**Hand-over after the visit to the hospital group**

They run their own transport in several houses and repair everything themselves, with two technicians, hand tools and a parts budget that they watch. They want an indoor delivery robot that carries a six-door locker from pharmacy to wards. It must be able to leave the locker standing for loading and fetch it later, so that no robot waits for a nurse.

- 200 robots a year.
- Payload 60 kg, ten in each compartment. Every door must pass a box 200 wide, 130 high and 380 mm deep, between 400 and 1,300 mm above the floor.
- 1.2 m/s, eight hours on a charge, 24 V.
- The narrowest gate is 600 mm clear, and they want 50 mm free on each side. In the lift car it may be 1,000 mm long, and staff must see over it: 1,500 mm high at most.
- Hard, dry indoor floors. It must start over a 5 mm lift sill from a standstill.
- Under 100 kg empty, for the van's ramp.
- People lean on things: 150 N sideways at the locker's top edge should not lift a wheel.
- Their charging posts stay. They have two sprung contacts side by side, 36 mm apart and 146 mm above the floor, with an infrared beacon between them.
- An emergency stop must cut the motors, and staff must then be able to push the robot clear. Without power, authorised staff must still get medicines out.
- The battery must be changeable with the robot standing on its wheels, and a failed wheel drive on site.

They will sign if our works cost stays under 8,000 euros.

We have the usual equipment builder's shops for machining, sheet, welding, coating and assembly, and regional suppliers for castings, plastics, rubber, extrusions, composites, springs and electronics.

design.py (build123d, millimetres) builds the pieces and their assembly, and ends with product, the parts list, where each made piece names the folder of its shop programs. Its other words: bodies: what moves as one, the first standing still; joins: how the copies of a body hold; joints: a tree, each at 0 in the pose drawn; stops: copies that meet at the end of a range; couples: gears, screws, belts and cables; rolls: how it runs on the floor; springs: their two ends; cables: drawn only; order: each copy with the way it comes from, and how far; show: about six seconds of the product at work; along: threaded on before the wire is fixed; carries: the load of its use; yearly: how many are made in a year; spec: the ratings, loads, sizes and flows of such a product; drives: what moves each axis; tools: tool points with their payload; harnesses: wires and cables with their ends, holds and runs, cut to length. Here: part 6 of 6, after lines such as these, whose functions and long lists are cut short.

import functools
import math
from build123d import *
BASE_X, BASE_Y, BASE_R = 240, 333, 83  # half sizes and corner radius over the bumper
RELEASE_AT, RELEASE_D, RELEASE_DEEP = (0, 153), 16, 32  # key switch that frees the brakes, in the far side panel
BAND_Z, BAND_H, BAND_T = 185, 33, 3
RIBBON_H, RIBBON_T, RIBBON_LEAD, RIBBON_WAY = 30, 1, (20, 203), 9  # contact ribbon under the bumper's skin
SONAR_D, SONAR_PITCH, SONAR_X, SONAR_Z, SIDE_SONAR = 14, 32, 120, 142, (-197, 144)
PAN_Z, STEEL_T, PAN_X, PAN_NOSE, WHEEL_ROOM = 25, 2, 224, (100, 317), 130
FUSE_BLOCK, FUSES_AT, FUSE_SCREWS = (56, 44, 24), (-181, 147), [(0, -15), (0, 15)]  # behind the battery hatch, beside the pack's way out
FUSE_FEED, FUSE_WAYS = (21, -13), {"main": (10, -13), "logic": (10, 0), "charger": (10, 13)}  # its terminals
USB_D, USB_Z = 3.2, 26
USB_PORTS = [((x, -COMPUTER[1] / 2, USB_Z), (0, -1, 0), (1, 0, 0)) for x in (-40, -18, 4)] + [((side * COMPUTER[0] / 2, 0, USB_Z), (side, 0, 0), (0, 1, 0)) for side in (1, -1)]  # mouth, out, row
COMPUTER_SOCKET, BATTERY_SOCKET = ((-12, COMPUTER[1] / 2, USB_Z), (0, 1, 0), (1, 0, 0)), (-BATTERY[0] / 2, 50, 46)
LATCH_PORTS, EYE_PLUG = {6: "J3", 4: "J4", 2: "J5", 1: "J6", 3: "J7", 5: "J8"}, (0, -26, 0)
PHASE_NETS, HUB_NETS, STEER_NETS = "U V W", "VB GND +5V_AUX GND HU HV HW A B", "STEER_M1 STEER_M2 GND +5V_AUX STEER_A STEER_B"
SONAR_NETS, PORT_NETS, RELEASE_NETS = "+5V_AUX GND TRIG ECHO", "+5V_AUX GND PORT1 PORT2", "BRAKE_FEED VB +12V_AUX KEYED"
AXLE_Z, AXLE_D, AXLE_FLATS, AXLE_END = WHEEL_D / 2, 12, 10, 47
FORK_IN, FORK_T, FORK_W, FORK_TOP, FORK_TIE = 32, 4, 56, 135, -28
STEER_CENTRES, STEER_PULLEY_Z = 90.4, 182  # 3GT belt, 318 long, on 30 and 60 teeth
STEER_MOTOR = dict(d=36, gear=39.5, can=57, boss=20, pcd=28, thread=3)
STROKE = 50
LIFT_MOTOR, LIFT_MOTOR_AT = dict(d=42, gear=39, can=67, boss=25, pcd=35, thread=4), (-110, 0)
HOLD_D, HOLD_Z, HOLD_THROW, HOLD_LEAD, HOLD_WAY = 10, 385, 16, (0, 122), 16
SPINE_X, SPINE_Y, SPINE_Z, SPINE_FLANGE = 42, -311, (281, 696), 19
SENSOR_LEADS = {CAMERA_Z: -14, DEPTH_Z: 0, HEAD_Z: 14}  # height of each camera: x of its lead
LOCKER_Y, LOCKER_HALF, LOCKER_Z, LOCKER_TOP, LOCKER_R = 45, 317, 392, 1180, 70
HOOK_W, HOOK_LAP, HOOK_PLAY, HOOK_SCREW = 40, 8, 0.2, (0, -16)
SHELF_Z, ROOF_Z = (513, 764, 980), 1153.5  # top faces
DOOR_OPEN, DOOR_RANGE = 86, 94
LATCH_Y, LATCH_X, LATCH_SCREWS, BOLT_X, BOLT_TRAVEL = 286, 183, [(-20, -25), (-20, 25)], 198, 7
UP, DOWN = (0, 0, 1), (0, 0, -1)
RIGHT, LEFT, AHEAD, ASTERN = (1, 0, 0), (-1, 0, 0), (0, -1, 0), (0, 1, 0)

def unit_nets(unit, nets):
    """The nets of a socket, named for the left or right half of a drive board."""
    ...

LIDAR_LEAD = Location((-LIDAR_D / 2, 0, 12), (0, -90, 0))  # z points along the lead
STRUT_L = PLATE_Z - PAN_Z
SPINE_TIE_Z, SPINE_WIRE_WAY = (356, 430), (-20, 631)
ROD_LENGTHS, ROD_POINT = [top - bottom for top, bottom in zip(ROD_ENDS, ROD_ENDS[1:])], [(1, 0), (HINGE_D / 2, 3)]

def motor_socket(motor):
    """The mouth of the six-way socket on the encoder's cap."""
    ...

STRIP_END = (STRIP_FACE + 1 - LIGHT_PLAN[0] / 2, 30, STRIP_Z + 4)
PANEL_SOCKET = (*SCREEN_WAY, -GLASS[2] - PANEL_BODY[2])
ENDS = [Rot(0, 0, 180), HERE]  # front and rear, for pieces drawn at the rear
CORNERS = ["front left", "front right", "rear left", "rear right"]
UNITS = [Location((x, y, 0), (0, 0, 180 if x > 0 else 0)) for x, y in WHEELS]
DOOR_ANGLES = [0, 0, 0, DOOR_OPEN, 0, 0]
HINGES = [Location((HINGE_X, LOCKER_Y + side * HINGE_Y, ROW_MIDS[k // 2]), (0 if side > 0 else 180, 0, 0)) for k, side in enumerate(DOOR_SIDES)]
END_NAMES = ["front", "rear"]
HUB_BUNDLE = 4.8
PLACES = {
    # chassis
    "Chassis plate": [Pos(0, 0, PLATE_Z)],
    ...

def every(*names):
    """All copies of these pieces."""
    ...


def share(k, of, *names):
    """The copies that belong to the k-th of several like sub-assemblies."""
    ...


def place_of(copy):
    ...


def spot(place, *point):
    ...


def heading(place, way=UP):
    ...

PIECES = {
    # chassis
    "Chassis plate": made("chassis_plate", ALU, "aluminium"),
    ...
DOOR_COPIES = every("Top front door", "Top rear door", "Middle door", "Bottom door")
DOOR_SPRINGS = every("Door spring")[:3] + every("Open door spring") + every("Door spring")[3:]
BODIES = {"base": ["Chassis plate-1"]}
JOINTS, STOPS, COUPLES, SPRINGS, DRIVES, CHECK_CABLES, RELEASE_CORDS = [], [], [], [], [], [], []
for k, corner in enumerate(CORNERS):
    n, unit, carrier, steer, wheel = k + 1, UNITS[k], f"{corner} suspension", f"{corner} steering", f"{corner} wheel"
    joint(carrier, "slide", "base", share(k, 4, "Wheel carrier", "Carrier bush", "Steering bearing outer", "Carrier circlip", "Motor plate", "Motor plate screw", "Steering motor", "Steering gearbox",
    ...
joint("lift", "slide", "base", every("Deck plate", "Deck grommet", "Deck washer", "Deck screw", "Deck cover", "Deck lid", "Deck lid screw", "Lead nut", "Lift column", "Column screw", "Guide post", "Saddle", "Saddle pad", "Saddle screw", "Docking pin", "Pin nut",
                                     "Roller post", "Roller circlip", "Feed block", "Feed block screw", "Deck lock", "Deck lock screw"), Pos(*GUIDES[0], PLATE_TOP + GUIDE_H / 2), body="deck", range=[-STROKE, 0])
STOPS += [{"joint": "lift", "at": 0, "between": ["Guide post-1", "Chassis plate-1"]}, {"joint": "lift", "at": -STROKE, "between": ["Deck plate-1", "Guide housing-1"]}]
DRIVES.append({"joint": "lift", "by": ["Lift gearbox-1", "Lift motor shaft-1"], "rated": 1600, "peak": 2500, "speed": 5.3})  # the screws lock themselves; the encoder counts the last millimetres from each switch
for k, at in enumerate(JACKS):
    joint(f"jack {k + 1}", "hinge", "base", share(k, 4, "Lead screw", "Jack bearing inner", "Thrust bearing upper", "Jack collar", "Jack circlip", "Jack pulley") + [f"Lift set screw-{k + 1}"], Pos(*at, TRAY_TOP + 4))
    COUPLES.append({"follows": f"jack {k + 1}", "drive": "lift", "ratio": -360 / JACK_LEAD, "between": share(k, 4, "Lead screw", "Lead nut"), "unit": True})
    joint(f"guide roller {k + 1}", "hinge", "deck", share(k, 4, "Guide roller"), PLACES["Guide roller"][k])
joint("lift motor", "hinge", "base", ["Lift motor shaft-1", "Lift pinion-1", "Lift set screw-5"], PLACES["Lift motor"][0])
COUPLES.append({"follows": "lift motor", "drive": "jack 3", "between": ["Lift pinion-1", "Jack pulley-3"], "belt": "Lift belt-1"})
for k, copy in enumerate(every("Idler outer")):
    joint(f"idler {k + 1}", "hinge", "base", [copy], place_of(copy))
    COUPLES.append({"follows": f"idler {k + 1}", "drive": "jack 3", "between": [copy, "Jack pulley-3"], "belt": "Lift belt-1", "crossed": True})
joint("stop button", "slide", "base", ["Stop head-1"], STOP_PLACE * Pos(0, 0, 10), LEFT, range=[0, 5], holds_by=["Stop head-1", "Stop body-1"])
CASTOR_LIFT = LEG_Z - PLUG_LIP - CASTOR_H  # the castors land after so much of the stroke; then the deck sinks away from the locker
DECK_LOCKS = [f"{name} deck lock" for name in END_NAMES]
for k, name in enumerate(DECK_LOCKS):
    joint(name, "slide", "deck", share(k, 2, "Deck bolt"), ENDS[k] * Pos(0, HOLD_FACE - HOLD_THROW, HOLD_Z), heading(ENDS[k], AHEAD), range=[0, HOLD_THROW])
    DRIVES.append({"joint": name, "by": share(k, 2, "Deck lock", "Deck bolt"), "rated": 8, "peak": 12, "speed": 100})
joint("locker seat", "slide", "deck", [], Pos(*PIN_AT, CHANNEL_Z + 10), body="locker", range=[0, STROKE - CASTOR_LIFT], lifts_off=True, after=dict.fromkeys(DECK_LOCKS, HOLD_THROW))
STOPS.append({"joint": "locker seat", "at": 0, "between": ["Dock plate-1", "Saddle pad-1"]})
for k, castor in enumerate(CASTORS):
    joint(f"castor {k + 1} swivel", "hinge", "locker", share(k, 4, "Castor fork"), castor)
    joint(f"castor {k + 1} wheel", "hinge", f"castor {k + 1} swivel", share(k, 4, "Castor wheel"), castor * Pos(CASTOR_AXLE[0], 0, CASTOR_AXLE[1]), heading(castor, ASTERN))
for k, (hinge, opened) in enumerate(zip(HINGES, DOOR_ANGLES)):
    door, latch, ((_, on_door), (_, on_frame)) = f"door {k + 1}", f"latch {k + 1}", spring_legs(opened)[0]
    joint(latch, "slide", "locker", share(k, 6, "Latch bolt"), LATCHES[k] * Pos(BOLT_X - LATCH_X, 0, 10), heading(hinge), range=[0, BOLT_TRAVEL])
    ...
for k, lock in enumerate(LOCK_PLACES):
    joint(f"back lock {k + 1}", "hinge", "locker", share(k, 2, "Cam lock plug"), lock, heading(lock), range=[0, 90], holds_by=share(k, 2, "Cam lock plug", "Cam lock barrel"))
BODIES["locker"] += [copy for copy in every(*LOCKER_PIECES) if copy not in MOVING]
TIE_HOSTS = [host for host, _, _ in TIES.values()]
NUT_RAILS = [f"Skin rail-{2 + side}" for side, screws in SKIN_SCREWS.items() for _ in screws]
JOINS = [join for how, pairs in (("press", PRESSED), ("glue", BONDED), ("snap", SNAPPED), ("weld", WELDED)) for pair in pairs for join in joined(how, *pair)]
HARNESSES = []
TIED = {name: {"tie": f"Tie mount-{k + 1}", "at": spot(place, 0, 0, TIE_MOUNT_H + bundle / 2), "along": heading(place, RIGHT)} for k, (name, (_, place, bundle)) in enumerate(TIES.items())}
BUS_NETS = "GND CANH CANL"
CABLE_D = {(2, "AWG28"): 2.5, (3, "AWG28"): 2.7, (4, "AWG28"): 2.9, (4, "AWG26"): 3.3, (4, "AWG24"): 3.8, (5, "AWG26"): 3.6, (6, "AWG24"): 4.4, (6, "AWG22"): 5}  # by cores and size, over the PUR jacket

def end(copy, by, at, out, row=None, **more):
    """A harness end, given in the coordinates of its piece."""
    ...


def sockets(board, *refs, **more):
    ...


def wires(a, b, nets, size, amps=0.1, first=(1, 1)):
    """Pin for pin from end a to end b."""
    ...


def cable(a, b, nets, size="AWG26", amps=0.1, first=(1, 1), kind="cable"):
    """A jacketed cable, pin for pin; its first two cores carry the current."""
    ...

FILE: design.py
def harness(name, after, ends, runs, holds=None, **cores):
    stations = [station for run in runs for station in run if isinstance(station, str)]
    HARNESSES.append({"name": name, "after": after, "ends": ends, "holds": {**{s: TIED[s] for s in stations if s in TIED}, **(holds or {})}, "runs": runs, **cores})

def usb(name, after, unit, port, run, holds=None):
    harness(name, after, {"unit": unit, "usb": end("Computer-1", "USB-A", *USB_PORTS[port])}, [["unit", *run, "usb"]], holds,
            cables=[{"kind": "USB cable", "d": USB_D, "from": "unit", "to": "usb", "amps": 0.4}])


for k, name in enumerate(END_NAMES):
    at, board = functools.partial(spot, ENDS[k]), f"Drive board-{k + 1}"
    for j, (half, side) in enumerate((("L", -1), ("R", 1))):
        n = (j, 3 - j)[k]
        unit, nets, (hub, steer, sonar, encoder) = functools.partial(spot, UNITS[n]), unit_nets(half, HUB_NETS), [f"J{first + j}" for first in (2, 4, 6, 10)]
        # Loose fine-stranded wires bear the steering's twist of 1350 degrees a metre, and both plugs pass the spindle's bore
        harness(f"{CORNERS[n]} hub motor", "Board screw-1",
                {"motor": end(f"Hub stator-{n + 1}", "lead", (AXLE_END, 0, 0), RIGHT), **sockets(board, hub, out=heading(ENDS[k], ASTERN)), **sockets(board, encoder)},
                [["motor", 67, unit(61, 0, 74), "fork", 180, unit(39, 0, 132), unit(28, 0, 139), unit(12, 0, 139), unit(-1, 0, 152), unit(0, 0, 200), at(side * 153, 250, 222), f"{name} hub {half}"],
                 [f"{name} hub {half}", 55, at(side * 98, 252, 232), hub], [f"{name} hub {half}", 100, at(side * 110, 241, 242), at(side * 108, 210, 262), encoder]],
                {"fork": {"tie": f"Fork leg-{2 * n + 1}", "at": unit(FORK_IN + FORK_T + HUB_BUNDLE / 2, 0, FORK_TOP + FORK_TIE), "along": UP}},
                wires=wires("motor", hub, unit_nets(half, PHASE_NETS), "AWG18 PTFE flex", 4.2) + wires("motor", encoder, nets[:2], "AWG28 PTFE flex", 0.3, (4, 1))
                + wires("motor", encoder, nets[2:], "AWG28 PTFE flex", first=(6, 3)))
        nets, can = unit_nets(half, STEER_NETS), STEER_CENTRES + STEER_MOTOR["d"] / 2 + 2
        harness(f"{CORNERS[n]} steering motor", "Board screw-1", {"motor": end(f"Steering motor-{n + 1}", "JST XH 6", motor_socket(STEER_MOTOR), DOWN, RIGHT), **sockets(board, steer)},
                [["motor", 112, unit(can - 8, -4, 39), unit(can + 4, 0, 60), "can", 210, at(side * 30, 242, 170), at(side * 6, 233, 208), at(side * 6, 233, 232), at(side * 28, 230, 258), steer]],
                {"can": {"tie": f"Steering motor-{n + 1}", "at": unit(can, 0, 112), "along": UP}},
                cables=[cable("motor", steer, nets, "AWG24", 1.3)])
        harness(f"{CORNERS[n]} sonar", "Skirt screw-1", {"unit": end(f"Skirt sonar-{2 * k + j + 1}", "lead", (-side * (SONAR_PITCH / 2 + 10), 0, -6), (-side, 0, 0)), **sockets(board, sonar)},
                [["unit", 33, f"{name} skirt {half}", 210, at(side * 36, 300, 160), at(side * 7, 246, 200), at(side * 6, 241, 232), at(side * 15, 226, 254), sonar]],
                cables=[cable("unit", sonar, unit_nets(half, SONAR_NETS), "AWG28")])
    sensor, top = (("Range sensor-1", 8), ("Homing receiver-1", 11))[k]
    harness(f"{name} docking sensor", "Skirt screw-1", {"unit": end(sensor, "lead", (0, -top, -8), AHEAD), **sockets(board, "J8")},
            [["unit", 85, at(-14, 312, 198), f"{name} port", 130, at(-4, 246, 210), at(-3, 243, 234), at(-6, 228, 256), "J8"]], cables=[cable("unit", "J8", PORT_NETS, "AWG28")])
    harness(f"{name} bumper", f"Bumper switch-{k + 1}",
            {"unit": end(f"Bumper switch-{k + 1}", "lead", (RIBBON_LEAD[0], BASE_Y - BAND_T, RIBBON_LEAD[1] - BAND_Z), AHEAD), **sockets(board, "J9")},
            [["unit", 48, f"{name} bumper", 130, at(4, 246, 210), at(3, 243, 234), at(6, 228, 256), "J9"]], cables=[cable("unit", "J9", "BUMPER GND", "AWG28")])
    usb(f"{name} lidar", "Lidar screw-1", end(f"Lidar-{k + 1}", "lead", LIDAR_LEAD.position, LEFT), 3 + k,
        [95, at(-160, 240, 239), f"{name} lidar 1", 100, f"{name} lidar 2", (165, 180)[k], at(-140, 10, 246), at(-130, -40 if k else 40, 248)])

power = functools.partial(sockets, "Power board-1")
harness("Battery", "Board screw-1",
        {"pack": end("Battery-1", "XT60", BATTERY_SOCKET, LEFT, ASTERN), **power("J1", out=LEFT), **power("J18"),
         **{way: end("Fuse block-1", "spring", (*at, FUSE_BLOCK[2]), UP) for way, at in {"feed": FUSE_FEED, **FUSE_WAYS}.items()}},
        [["pack", 135, [-166, 72, 50], [-162, 112, 76], "feed"], ["pack", 210, [-178, 70, 48], [-182, 125, 80], [-168, 142, 112], "tray"],
         *[[way, length, [-165, FUSES_AT[1] + FUSE_WAYS[way][1], 105], "tray"] for way, length in zip(FUSE_WAYS, (95, 110, 120))],
         ["tray", 190, [-164, 56, 145], [-172, 42, 205], [-168, 45, 236], "split"], ["split", 55, [-122, 81, 238], "J1"], ["split", 125, [-110, 86, 258], [-68, 91, 270], "J18"]],
        {"split": {"at": [-145, 62, 246], "along": [0.8, 0.6, 0]}},
        wires=[["GND", "pack.1", "J1.1", "AWG12 silicone black", 27], ["BAT", "pack.2", "feed.1", "AWG12 silicone red", 27], ["FUSED", "main.1", "J1.2", "AWG12 silicone red", 24],
               ["STANDBY", "logic.1", "J18.2", "AWG18 silicone orange", 4.4], ["CHARGED", "charger.1", "J18.1", "AWG18 silicone brown", 5]])
harness("Charging", "Skirt screw-1", {**{pole: end(f"Contact nut-{k + 1}", "ring M4", (0, 0, 3.2), ASTERN, UP) for k, pole in enumerate(("minus", "plus"))}, **power("J4")},
        [["minus", 80, "charge"], ["plus", 80, "charge", 215, [0, 240, 212], [0, 236, 240], [-15, 205, 270], [-45, 160, 276], "J4"]],
        wires=[["GND", "minus.1", "J4.1", "AWG18 silicone black", 5], ["CHARGE", "plus.1", "J4.2", "AWG18 silicone red", 5]])
for k, (ref, run) in enumerate((("J3", [130, [78, 70, 278], [90, 40, 245], "feed 1", 85, "feed 2", 150, [72, -122, 240], [42, -152, 276]]), ("J2", [125, [18, 148, 282]]))):
    harness(f"{END_NAMES[k]} drive feed", "Board screw-1", {**power(ref), **sockets(f"Drive board-{k + 1}", "J1")}, [[ref, *run, "J1"]],
            wires=[[net, f"{ref}.{pin}", f"J1.{pin}", f"AWG16 silicone {colour}", amps]
                   for net, pins, colour, amps in ((f"VM_{END_NAMES[k].upper()}>VM", (1, 2), "red", 5.5), ("GND", (5, 6), "black", 5.9)) for pin in pins],
            cables=[{"kind": "4xAWG24 twisted-pair cable", "d": CABLE_D[4, "AWG24"], "from": ref, "to": "J1",
                     "cores": [["VB", "3", "3", "blue", 0.6], ["+24V", "4", "4", "orange", 0.2], ["CANH", "7", "7", "yellow", 0.1], ["CANL", "8", "8", "green", 0.1]]}])
harness("Computer feed", "Board screw-1", {"unit": end("Computer-1", "Micro-Fit 2x2", *COMPUTER_SOCKET), **power("J13")}, [["unit", 75, [-10, 18, 256], [2, 30, 272], "J13"]],
        cables=[cable("unit", "J13", f"+12V {BUS_NETS}", "AWG24", 1.7)])
harness("Lift motor", "Board screw-1", {"motor": end("Lift motor-1", "JST XH 6", motor_socket(LIFT_MOTOR), DOWN, RIGHT), **power("J5")}, [["motor", 95, [-100, 20, 284], [-78, 45, 266], "J5"]],
        cables=[cable("motor", "J5", "LIFT_M1 LIFT_M2 GND +5V_AUX LIFT_A LIFT_B", "AWG22", 2.7)])
harness("Controls", "Panel screw-1",
        {**{name: end("Stop contacts-1", "ferrule", (0, way * 19, -39), (0, way, 0), RIGHT, pitch=10) for name, way in (("stop in", 1), ("stop out", -1))},
         "button": end("Power button-1", "solder", (0, 0, -18), DOWN, RIGHT, pitch=5), "sonar": end("Side sonar-1", "lead", (10, 0, -6), RIGHT), **power("J9", "J10")},
        [["stop in", 75, "controls"], ["stop out", 155, [176, 130, 116], [190, 120, 150], [192, 130, 195], "controls"], ["button", 120, [194, 180, 170], "controls"],
         ["controls", 125, [180, 50, 208], [168, 45, 226], "right"], ["sonar", 65, "right panel", 135, "right edge", 124, [184, 34, 202], [168, 38, 222], "right"],
         ["right", 75, [92, 58, 252], "J9"], ["right", 70, [92, 43, 250], "J10"]],
        wires=[[net, f"stop {side}.{n}", f"J9.{2 * n - 1 + (side == 'out')}", "AWG24 orange", 0.1] for n in (1, 2) for side, net in (("in", "KEYED"), ("out", f"STOP{n}"))]
        + wires("button", "J9", "PRESS GND", "AWG26", first=(1, 5)), cables=[cable("sonar", "J10", "+5V_AUX GND TRIG2 ECHO2", "AWG28")])
# The key switch is soldered on the bench; the ties are closed while hatch and waist cover are still off
harness("Far side", "Panel screw-1",
        {**{name: end(f"End switch-{k + 1}", "lead", (-22, -3.5, 0), LEFT) for k, name in enumerate(("raised", "lowered"))}, "sonar": end("Side sonar-2", "lead", (10, 0, -6), RIGHT),
         "band": end("Light strip-1", "solder", STRIP_END, AHEAD, UP, pitch=4, after="Light wall screw-1"),
         "key": end("Release switch-1", "solder", (0, 0, -RELEASE_DEEP), DOWN, RIGHT, pitch=3, after="Release switch nut-1"), **power("J6", "J7", "J8", "J17")},
        [["raised", 32, "switches"], ["lowered", 75, [-203, -88, 180], "switches"], ["switches", 95, [-186, -44, 204], [-170, -42, 222], "left 1"],
         ["sonar", 65, "left panel", 135, "left edge", 120, [-184, -34, 202], [-168, -37, 222], "left 1"], ["left 1", 65, "left 2"], ["band", 115, [-196, 12, 244], [-160, 14, 236], "left 2"],
         ["left 2", 85, [-88, 36, 244], [-70, 37, 256], "J6"], ["left 2", 70, [-88, 60, 250], "J7"], ["left 2", 90, [-90, 56, 246], [-72, 57, 258], "J8"],
         ["key", 135, [-180, -10, 162], [-177, -34, 204], [-172, -37, 222], "left 1"], ["left 2", 110, [-92, 54, 252], [-66, 64, 266], "J17"]],
        wires=wires("band", "J7", "+12V_LAMP BAND", "AWG24", 0.6),
        cables=[cable("raised", "J6", "+12V_AUX GND RAISED", "AWG28"), cable("lowered", "J6", "+12V_AUX GND LOWERED", "AWG28", first=(1, 4)), cable("sonar", "J8", "+5V_AUX GND TRIG1 ECHO1", "AWG28"),
                cable("key", "J17", RELEASE_NETS, amps=1.1)])
harness("Deck feed", "Feed block screw-1", {"block": end("Feed block-1", "lead", (0, 0, 0), DOWN), **power("J14", after="Deck screw-1", fitted_in_place=True)},
        [["block", 54, [8, 3, 330], "deck", 155, [82, 18, 315], [55, 28, 275], "J14"]],
        cables=[cable("block", "J14", "+24V_FEED GND FEED_CANH FEED_CANL SEATED", amps=1.2, kind="robot cable")])
for k, (name, loop) in enumerate(zip(END_NAMES, ([[90, -6, 315], [66, 22, 275]], [[96, 38, 315], [77, 33, 275]]))):
    ref = f"J{15 + k}"
    harness(f"{name} deck lock", "Deck lock screw-1", {"unit": end(f"Deck lock-{k + 1}", "lead", (*HOLD_LEAD, 0), DOWN), **power(ref, after="Deck screw-1")},
            [["unit", (140, 115)[k], f"{name} lock", (160, 150)[k], *loop, ref]], cables=[cable("unit", ref, f"+24V_LOCK BOLTS SHOT{k + 1} GND", "AWG28", 0.4, kind="robot cable")])


def on_spine(x, bundle):
    return {f"spine {k + 1}": {"tie": "Neck spine-1", "at": [x, SPINE_Y + STEEL_T + bundle / 2 + 0.2, z], "along": DOWN} for k, z in enumerate(SPINE_TIE_Z)}


for port, (name, x, lead) in enumerate(zip(("Wide camera", "Depth camera", "Stereo camera"), SENSOR_LEADS.values(), (150, 105, 235))):
    usb(name, "Camera screw-5", end(f"{name}-1", "lead", (x, -7, -7), AHEAD), port, [lead, "spine 2", 80, "spine 1", 260, [x, -295, 293], [x, -245, 286], [x - 10, -190, 270]], on_spine(x, USB_D))
harness("Head", "Camera screw-5",
        {**{eye: {"board": f"Eye board-{k + 1}", "ref": "J1", "keyed": "both eyes are alike"} for k, eye in enumerate(("eye 1", "eye 2"))}, "speaker": end("Speaker-1", "lead", (-22, 0, -8), LEFT),
         "button": end("Head button-1", "solder", (0, 0, -18), DOWN, ASTERN, pitch=4), "sonar": end("Neck sonar-1", "lead", (-20, -4, -12), DOWN), **power("J11", "J12")},
        [["eye 1", 95, [-80, -320, 640], [-50, -326, 643], "head"], ["eye 2", 140, [80, -320, 640], [50, -324, 643], [0, -334, 634], "head"],
         ["speaker", 90, [-14, -334, 690], [-24, -338, 655], "head"], ["button", 160, [108, -310, 642], [54, -316, 643], [0, -330, 638], "head"],
         ["head", 225, [-24, -301, 620], [-27, -302, 540], "spine 2"], ["sonar", 75, [-22, -304, 475], "spine 2"],
         ["spine 2", 80, "spine 1", 280, [-27, -295, 293], [-32, -245, 286], [-58, -170, 262], "head 1", 125, [-78, -52, 232], "head 2"],
         ["head 2", 75, [-66, 20, 246], [-54, 27, 256], "J11"], ["head 2", 85, [-62, 17, 240], [-36, 22, 256], "J12"]],
        {"head": {"at": [SPINE_WIRE_WAY[0], SPINE_Y - 9, SPINE_WIRE_WAY[1]], "along": ASTERN}, **on_spine(-26.5, 7)},
        cables=[cable("eye 1", "J11", "+12V>+12V_LAMP EYES", "AWG28"), cable("eye 2", "J11", "+12V>+12V_LAMP EYES", "AWG28", first=(1, 3)), cable("speaker", "J11", "SPK1 SPK2", "AWG28", 0.4, (1, 5)),
                cable("button", "J11", "CALL GND", "AWG28", first=(1, 7)), cable("sonar", "J12", "+5V_AUX GND TRIG3 ECHO3", "AWG28")])


def latch_leads(*doors):
    ends = {f"latch {n}": end(f"Latch case-{n}", "lead", (-30, 0, 0), LEFT) for n in doors}
    return {**ends, **sockets("Lock board-1", *map(LATCH_PORTS.get, doors))}, [cable(f"latch {n}", LATCH_PORTS[n], f"+12V LATCH{n} SHUT{n} GND", amps=0.2) for n in doors]


def grommet(n):
    return spot(place_of(f"Grommet-{n}"))


harness("Locker feed", "Carcass bolt-1", {"pad": end("Feed pad-1", "lead", (-15, 0, 9), LEFT), **sockets("Lock board-1", "J1")},
        [["pad", 65, "dock 1", 130, "dock 2", 300, [-40, 290, 458], grommet(1), grommet(2), "wall 1", 170, "wall 2", 78, [-5, 352, 792], "J1"]],
        cables=[cable("pad", "J1", f"+24V {BUS_NETS} SEATED>GND", amps=1.2)])
leads, cores = latch_leads(2, 4, 6)
harness("Rear latches", "Carcass bolt-1", leads,
        [["latch 2", 75, "rear top", 190, "rear middle"], ["latch 4", 55, "rear middle"], ["latch 6", 80, "rear low", 185, "rear middle"],
         *[["rear middle", 73, LATCH_PORTS[n]] for n in (2, 4, 6)]], cables=cores)
leads, cores = latch_leads(1, 3, 5)
harness("Front latches and screen", "Carcass bolt-1", {**leads, "screen": end("Touch panel-1", "JST PH 4", PANEL_SOCKET, DOWN, RIGHT), **sockets("Lock board-1", "J2")},
        [["latch 5", 100, "front low", 230, "front middle", 150, "front top", 195, grommet(3), [40, -236, 1157], "roof 1", 280, "roof 2", 180, "roof 3",
          185, [-40, 326, 1157], grommet(4), "wall 4", 115, "wall 3"],
         ["latch 3", 90, "front middle"], ["latch 1", 165, [100, -241, 1030], [55, -241, 1010], "front top"], ["screen", 240, [155, 45, 1203], [120, 45, 1188], [95, 45, 1165], [40, 60, 1162], "roof 2"],
         *[["wall 3", 75, ref] for ref in ("J2", "J6", "J7", "J8")]], cables=[*cores, cable("screen", "J2", f"+12V {BUS_NETS}", amps=0.9)])


# ---------------------------------------------------------------- order of assembly
def listed(what):
    return what if isinstance(what, list) else every(what) if what in PLACES else [what]


def put(what, way=None, travel=60, **more):
    return {"put": listed(what), **({"from": way, "travel": travel} if way else {}), **more}


def fit(what, travel=25, way=UP):
    """Steps that bring copies in along their own axes, one step for each direction."""
    steps = {}
    for copy in listed(what):
        steps.setdefault(tuple(heading(place_of(copy), way)), []).append(copy)
    return [put(copies, direction, travel) for direction, copies in steps.items()]


def group(name, steps, way=None, travel=60, **more):
    return [{"group": name, "steps": steps}, put("@" + name, way, travel, **more)]


def mounts(*hosts):
    return fit([mount for mount, host in zip(every("Tie mount"), TIE_HOSTS) if host in hosts])


def wheel_unit(k):
    own = functools.partial(share, k, 4)
    screws, bushes, clips = own("Steering set screw"), own("Strut bush"), own("Carrier circlip")
    lower, upper = (share(2 * k + i, 8, "Steering bearing outer", "Steering bearing inner") for i in (0, 1))
    return group(f"{CORNERS[k]} wheel unit", [
        put(own("Wheel carrier")), put(own("Carrier bush"), DOWN), *group(f"{CORNERS[k]} sleeve", [put(own("Strut sleeve")), put(bushes[0], DOWN), put(bushes[1], UP)], DOWN),
        put(clips[0], DOWN), put(clips[1], UP), put(lower, DOWN), put(own("Bearing spacer"), UP), put(upper, UP),
        *group(f"{CORNERS[k]} spindle", [put(own("Steering spindle")), put(own("Steering stop pin"), UP, 80)], DOWN, 90), put(own("Spindle circlip"), UP),
        put(own("Steering pulley"), UP), *fit(screws[0], 12),
        *group(f"{CORNERS[k]} steering drive", [put(own("Motor plate")), put(own("Steering motor", "Steering gearbox", "Steering motor shaft"), DOWN), *fit(own("Steering motor screw")),
                                                put(own("Steering pinion"), UP), *fit(screws[1], 12)], UP, 150),
        put(own("Steering belt"), in_place="wound"), *fit(own("Motor plate screw")),  # the belt is looped on with the plate slid in, which is then pulled out and clamped
        put(own("Fork leg"), DOWN), *fit(own("Fork screw")), put(own("Hub stator", "Hub rotor", "Hub tyre"), DOWN, 100), *fit(own("Axle nut"), 15),
        put(own("Wheel spring"), UP), *[step for post, ring in zip(own("Wheel post"), own("Bump ring")) for step in group(post.lower(), [put(post), put(ring, DOWN)], UP, 100)],
        put(own("Post circlip"), DOWN, 8)], path=[[0, 0, -5], [0, spot(UNITS[k])[1], 0]])


def strut(k):
    """Pushed up through the pan and the unit's sleeve."""
    own = functools.partial(share, k, 4)
    return group(f"{CORNERS[k]} strut", [put(own("Strut")), put(own("Strut foot"), DOWN), *fit(own("Strut end screw"))], DOWN, STRUT_L + 30)


def jack(k):
    """The thrust bearing comes apart: its shaft washer is pressed onto the screw by itself, so that no press force passes through the balls."""
    own = functools.partial(share, k, 4)
    screw = [put(own("Lead screw", "Lead nut")), put(own("Jack collar"), DOWN), put(own("Thrust bearing upper"), DOWN)]
    return group(f"jack {k + 1}", [
        put(own("Bearing block")), put(own("Jack bearing outer", "Jack bearing inner"), DOWN), put(own("Thrust bearing lower"), UP),
        *group(f"jack screw {k + 1}", screw, UP), put(own("Jack circlip"), DOWN), put(own("Lift column"), UP), *fit(own("Column screw"))], UP)


def skirt_end(k):
    own, out, back = functools.partial(share, k, 2), heading(ENDS[k], ASTERN), heading(ENDS[k], AHEAD)
    charging = [put("Contact holder"), *fit("Charging contact"), *fit("Contact nut"), *fit("Terminal nut"), put("Homing receiver", back)]
    port = group("charging port", charging, back) if k else [put("Docking window", out), put("Range sensor", back)]
    return group(f"skirt end {k + 1}", [put(own("Skirt end")), *mounts(*own("Skirt end")), put(own("Skirt bracket"), UP, 100), *fit(own("Corner guard", "Corner guard mirrored"), 60), put(own("Skirt sonar"), back), *port], out, 160)


def carcass_wall(k, name):
    column = range(k, 6, 2)
    out = heading(ENDS[k], ASTERN)
    board = [*fit("Lock board post", way=DOWN), put("Lock board", out), *fit("Lock board screw"), *fit("Grommet-1")] if k else []
    return group(name.lower(), [put(name), *fit(share(k, 2, "Wall nut")), *[put(share(i, 6, "Latch case", "Latch bolt"), out) for i in column],
                                *fit([copy for i in column for copy in share(i, 6, "Latch screw")]), *board], out)


def skin_rail(copy):
    out, nuts = heading(place_of(copy), ASTERN), [nut for nut, rail in zip(every("Skin nut"), NUT_RAILS) if rail == copy]
    return group(copy.lower(), [put(copy), *fit(nuts, 40)], out) if nuts else [put(copy, out)]


def hung_door(k):
    own = functools.partial(share, k, 6)
    steps = [put(DOOR_COPIES[k]), *fit(own("Hinge bush")), *fit(own("Striker"), way=LEFT), *fit(f"Check eye-{k + 1}"), *fit(own("Striker screw", "Check screw"))]
    lifted = {} if DOOR_ANGLES[k] else {"aside": {own("Latch bolt")[0]: heading(HINGES[k], (0, 0, BOLT_TRAVEL))}}
    rod = every("Top hinge rod", "Middle hinge rod", "Hinge rod")[k]
    return [put(DOOR_SPRINGS[k], RIGHT), {"group": f"door {k + 1}", "steps": steps}, put(f"@door {k + 1}", RIGHT, **lifted), put(rod, UP, ROD_LENGTHS[k // 2])]


def door_row(row):
    """Each door is pinned from above before the next is hung."""
    return [put(share(row, 3, "Hinge bracket", "Door buffer"), RIGHT), *fit(share(row, 3, "Hinge rivet")), *hung_door(2 * row), *hung_door(2 * row + 1)]


LIFT_STEPS = [
    put("Lift tray"), *mounts("Lift tray-1"), *fit(every("Tray nut", "Block nut")), *[step for k in range(4) for step in jack(k)], *fit("Block screw", 20),
    put(every("Lift motor", "Lift gearbox", "Lift motor shaft"), UP), *fit("Lift motor screw"), put(every("Jack pulley", "Lift pinion"), DOWN),
    *[put(copy, path=[heading(place_of(copy), (0, 0, 18)), [0, 0, -50]]) for copy in every("Lift set screw")],
    put("Idler stud", DOWN), *fit("Idler nut"), *[put(share(k, 2, "Idler outer", "Idler inner"), DOWN) for k in (0, 1)], put("Idler circlip", DOWN), put("Lift belt", in_place="wound")]  # looped on with the idlers slack
CHASSIS_STEPS = [
    put("Floor pan"), put("Bulkhead", UP), *fit("Pan nut"), *fit("Bulkhead nut"), put("Fuse block", UP), *fit("Fuse block screw", 45),
    *group("lift", LIFT_STEPS, RIGHT, 400), *fit("Tray screw"),
    *[step for k in (1, 0) for step in group(f"strap {k + 1}", [put(share(k, 2, "Battery strap")), *fit(share(k, 2, "Strap nut")), put(share(k, 2, "Strap foam"), DOWN, 90)], RIGHT, 350)],
    *fit("Strap screw"), put("Battery stop-1", RIGHT, 120), *fit(share(0, 2, "Battery stop screw")),
    *group("chassis plate", [
        put("Chassis plate"), *fit(every("Plate grommet", "Neck dowel")), *mounts("Chassis plate-1"),
        *[step for k in range(4) for step in group(f"guide {k + 1}", [put(share(k, 4, "Guide housing")), put(f"Guide bush-{2 * k + 1}", DOWN), put(f"Guide bush-{2 * k + 2}", UP)], UP)],
        *fit("Guide screw"), *group("end switches", [put("Sensor bracket"), put("End switch", AHEAD), *fit("End switch screw")], DOWN), *fit("Sensor bracket screw"),
        put("Guide post", DOWN, 150), put("Panel stay", DOWN), *fit("Stay screw"), *fit("Board post")], UP, 220),
    *fit("Frame screw"), *[step for k in range(4) for step in wheel_unit(k)], *fit("Wheel post screw"),
    *[step for k in range(4) for step in strut(k)], *fit("Strut screw"), *fit("Strut foot washer"), *fit("Strut foot screw"),  # the feet are tightened last
    put("Battery", LEFT, 400), put("Battery stop-2", LEFT, 120), *fit(share(1, 2, "Battery stop screw")),
    put(every("Power board", "Drive board", "Computer"), UP, 140), *fit(every("Board screw", "Computer screw"))]
COVER_STEPS = [
    *skirt_end(0), *skirt_end(1), *fit("Skirt screw"),
    *group("control panel", [put("Control panel"), *mounts("Control panel-1"), put(["Button cup-1", "Side sonar-1"], LEFT), put(every("Stop body", "Stop head"), RIGHT), put("Stop nut", LEFT), put("Stop contacts", LEFT),
                             put("Power button", RIGHT), put("Power button nut", LEFT), put("Service plate", RIGHT), put("Service cover", RIGHT)], RIGHT, 100),
    *group("side panel", [put("Side panel"), *mounts("Side panel-1"), put("Side sonar-2", RIGHT), put("Release switch", LEFT), put("Release switch nut", RIGHT)], LEFT),
    *fit("Panel screw"), *fit(every("Skirt panel", "Battery hatch"), 60, RIGHT), *fit("Hatch screw", 15),
    put("Waist cover", UP, 180), *fit("Bumper switch", 570, ASTERN), *fit("Bumper", 570, ASTERN), *group("light wall", [put("Light wall"), put("Light strip", DOWN)], UP, 140), *fit("Light wall screw"),
    put("Lidar", UP), *fit("Lidar screw"), *group("spine", [put("Neck sole"), put("Neck foot", UP), put("Neck spine", UP), put("Neck cheek", UP, 500), put("Neck back post", AHEAD), *fit("Camera nut")], UP), *fit("Neck foot screw"),
    *group("top cover", [put("Top cover"), *fit("Cover bracket", way=LEFT), put("Top window", UP), put("Cover trim", DOWN)], UP, 500), *fit("Cover screw")]
NECK_STEPS = [
    put(every("Wide camera", "Depth camera"), AHEAD), *fit(every("Camera screw")[:4]),
    *group("neck", [put("Neck shell"), put(every("Camera window", "Depth window"), AHEAD), put("Neck sonar", ASTERN)], AHEAD, 80), *fit("Neck screw"),
    *group("head", [put("Head shell"), put("Head grille", UP), put("Speaker", path=[[0, 0, -25], [0, -60, 0]]), *fit("Head button"), *fit("Head button nut", 18, DOWN)], UP, 100), *fit("Head screw"),
    put("Stereo camera", AHEAD, 80), *fit(every("Camera screw")[4:]),
    *group("face", [put("Visor"), put("Eye ring", ASTERN), put("Eye mask", AHEAD), put("Head face", ASTERN), put("Eye board", ASTERN), *fit("Eye board screw")], AHEAD),
    *fit("Head face screw", 60), put("Neck back", ASTERN, 20), *fit("Neck back screw")]
DECK_STEPS = [
    *group("deck", [put("Deck plate"), *fit("Deck grommet"), *mounts("Deck plate-1"), put("Deck cover", UP), *[put(share(k, 2, "Deck lock", "Deck bolt"), UP) for k in (0, 1)], *fit("Deck lock screw"),
                    put("Feed block", UP), *fit("Feed block screw")], UP, 450),  # its three leads are tied on the bench, and plugged through the open lid
    *fit("Deck washer"), *fit("Deck screw"), put("Deck lid", UP), *fit("Deck lid screw"),  # the deck's screws are tightened with it run down onto its guides
    *[step for k in (0, 1) for step in group(f"saddle {k + 1}", [put(share(k, 2, "Saddle")), *fit(share(k, 2, "Saddle pad", "Docking pin")), *fit(share(k, 2, "Pin nut"))], UP)],
    *fit("Saddle screw"), *fit("Roller post"), put("Guide roller", UP), *fit("Roller circlip")]
FRAME_STEPS = [
    put("Frame end-1"), put("Frame beam", UP), put("Frame end-2", ASTERN), *group("dock plate", [put("Dock plate"), *fit("Guide rail nut")], DOWN),
    *group("front legs", [put("Front leg"), put(["Rung-1", "Cross rail-1"], RIGHT), put("Front rail", RIGHT), put("Front upright", path=[[20, 0, 0], [0, 0, 60]])], AHEAD),
    *group("rear legs", [put("Rear leg-1"), put(every("Cross rail")[1:], RIGHT), put("Rear leg-2", RIGHT)], ASTERN), put("Castor plug", DOWN)]
CARCASS_STEPS = [
    put("Divider"), put(share(0, 2, "Shelf"), AHEAD), put(share(1, 2, "Shelf"), ASTERN), *fit("Divider rivet"),
    put("Roof", UP), put("Screen post", UP), *fit("Roof rivet"), *carcass_wall(0, "Side wall"), *carcass_wall(1, "Board wall"), *fit("Side rivet"),
    *group("back wall", [put("Back wall"), put(share(0, 2, "Bonding block"), LEFT), *fit("Back screw")], LEFT), *fit("Back rivet"),
    put("Face frame", RIGHT), *fit(every("Check eye")[6:]), *fit(every("Face rivet", "Check rivet")),
    *[step for copy in every("Skin rail") for step in skin_rail(copy)], *fit("Rail rivet"), *fit(every("Grommet")[1:]),
    *mounts("Side wall-1", "Board wall-1", "Roof-1")]
DOOR_STEPS = [put("Sill", RIGHT), *fit("Sill screw", 460), *door_row(2), *door_row(1), *door_row(0)]
LOCKER_STEPS = [
    *group("floor frame", FRAME_STEPS), *mounts("Dock plate-1"), *[put(share(k, 4, "Castor head", "Castor fork", "Castor wheel"), DOWN, 25) for k in range(4)],
    put(every("Docking socket", "Feed pad"), UP), *fit(every("Socket screw", "Feed pad screw")),
    *group("carcass", CARCASS_STEPS, UP), *fit("Carcass bolt", 45), *fit("Hood rib", 60, ASTERN), *fit("Rib rivet", 45),
    *group("front belly", [put("Front belly"), put("Cover lug", UP)], DOWN, 120), put("Rear belly", DOWN, 120), put("Guide rail", DOWN), *fit("Guide rail screw"),
    put("Front leg cover", AHEAD), *fit("Leg cover screw"), put("Rear leg cover", ASTERN),
    *group("hood", [put("Locker hood"), *fit("Hood lip", way=AHEAD)], LEFT, 480), *fit(every("Skin screw", "Hood screw")), *fit("Hood plug"),
    *group("screen stand", [put("Screen stand"), *fit("Stand nut", 8)], UP), put("Stand foot screw", path=[[0, 0, -60], [200, 0, 0]]), *DOOR_STEPS,
    *group("screen", [put("Screen back"), *fit("Screen bezel", 60), *fit("Bezel screw"), put("Pedestal", LEFT)], UP, 100), *fit("Stand screw"), *fit(every("Touch panel", "Display"), 60),
    put("Door surround", RIGHT, 320),
    *group("locker back", [put("Locker back"), put(share(1, 2, "Bonding block"), RIGHT), *fit("Lock plate"), *fit("Cam lock barrel", 40), put("Cam lock nut", RIGHT), put("Cam lock plug", RIGHT)],
           path=[[0, 0, HOOK_LAP + 1], [-60, 0, 0]])]  # it is hung with both locks open, and then locked

product = {
    "name": "Indoor delivery robot with six-door locker",
    "yearly": 200,
    "pieces": PIECES,
    "bodies": BODIES,
    "joins": JOINS,
    "joints": JOINTS,
    "stops": STOPS,
    "couples": COUPLES,
    "springs": SPRINGS,
    "drives": DRIVES,
    "cables": CHECK_CABLES + RELEASE_CORDS,
    "rolls": {"along": AHEAD, "wheels": [[f"{corner} wheel", f"Hub tyre-{k + 1}"] for k, corner in enumerate(CORNERS)]},
    "tools": [{"on": "Divider-1", "at": [0, LOCKER_Y, SHELF_Z[1]], "payload_kg": 60}],
    "carries": [{"on": [shelf], "newtons": 100} for shelf in every("Shelf")],
    "harnesses": HARNESSES,
    "order": [*group("base", CHASSIS_STEPS + COVER_STEPS + NECK_STEPS + DECK_STEPS), {"group": "locker", "steps": LOCKER_STEPS},
              put("@locker", path=[[0, 0, STROKE - CASTOR_LIFT], [-800, 0, 0]],
                  aside={bolt: heading(place_of(bolt), (0, -HOLD_THROW, 0)) for bolt in every("Deck bolt")})],  # in use the base drives under the standing locker and lifts it
    "show": [
        {"move": {"latch 4": BOLT_TRAVEL}, "seconds": 0.1},
        {"move": {"door 4": -DOOR_OPEN}, "seconds": 0.8},
        {"move": {"latch 4": 0}, "seconds": 0.1},
        {"move": {"roll": 500}, "seconds": 1.5},
        {"move": {"latch 1": BOLT_TRAVEL, "latch 6": BOLT_TRAVEL}, "seconds": 0.1},
        {"move": {"door 1": 90, "door 6": 90}, "seconds": 0.9},
        {"move": {"door 1": 0, "door 6": 0}, "seconds": 0.8},
        {"move": {"latch 1": 0, "latch 6": 0}, "seconds": 0.1},
        {"move": {"lift": -CASTOR_LIFT}, "seconds": 0.8},
        {"move": dict.fromkeys(DECK_LOCKS, HOLD_THROW), "seconds": 0.2},
        {"move": {"lift": -STROKE, "locker seat": STROKE - CASTOR_LIFT}, "seconds": 0.5},
        {"move": {f"{corner} steering": 90 for corner in CORNERS}, "seconds": 0.8},
        {"move": {"lift": -CASTOR_LIFT, "locker seat": 0}, "seconds": 0.5},
        {"move": dict.fromkeys(DECK_LOCKS, 0), "seconds": 0.2},
        {"move": {"lift": 0}, "seconds": 0.8},
    ],
    "spec": {"grams": 85000, "volts": 24, "run_hours": 8},
}
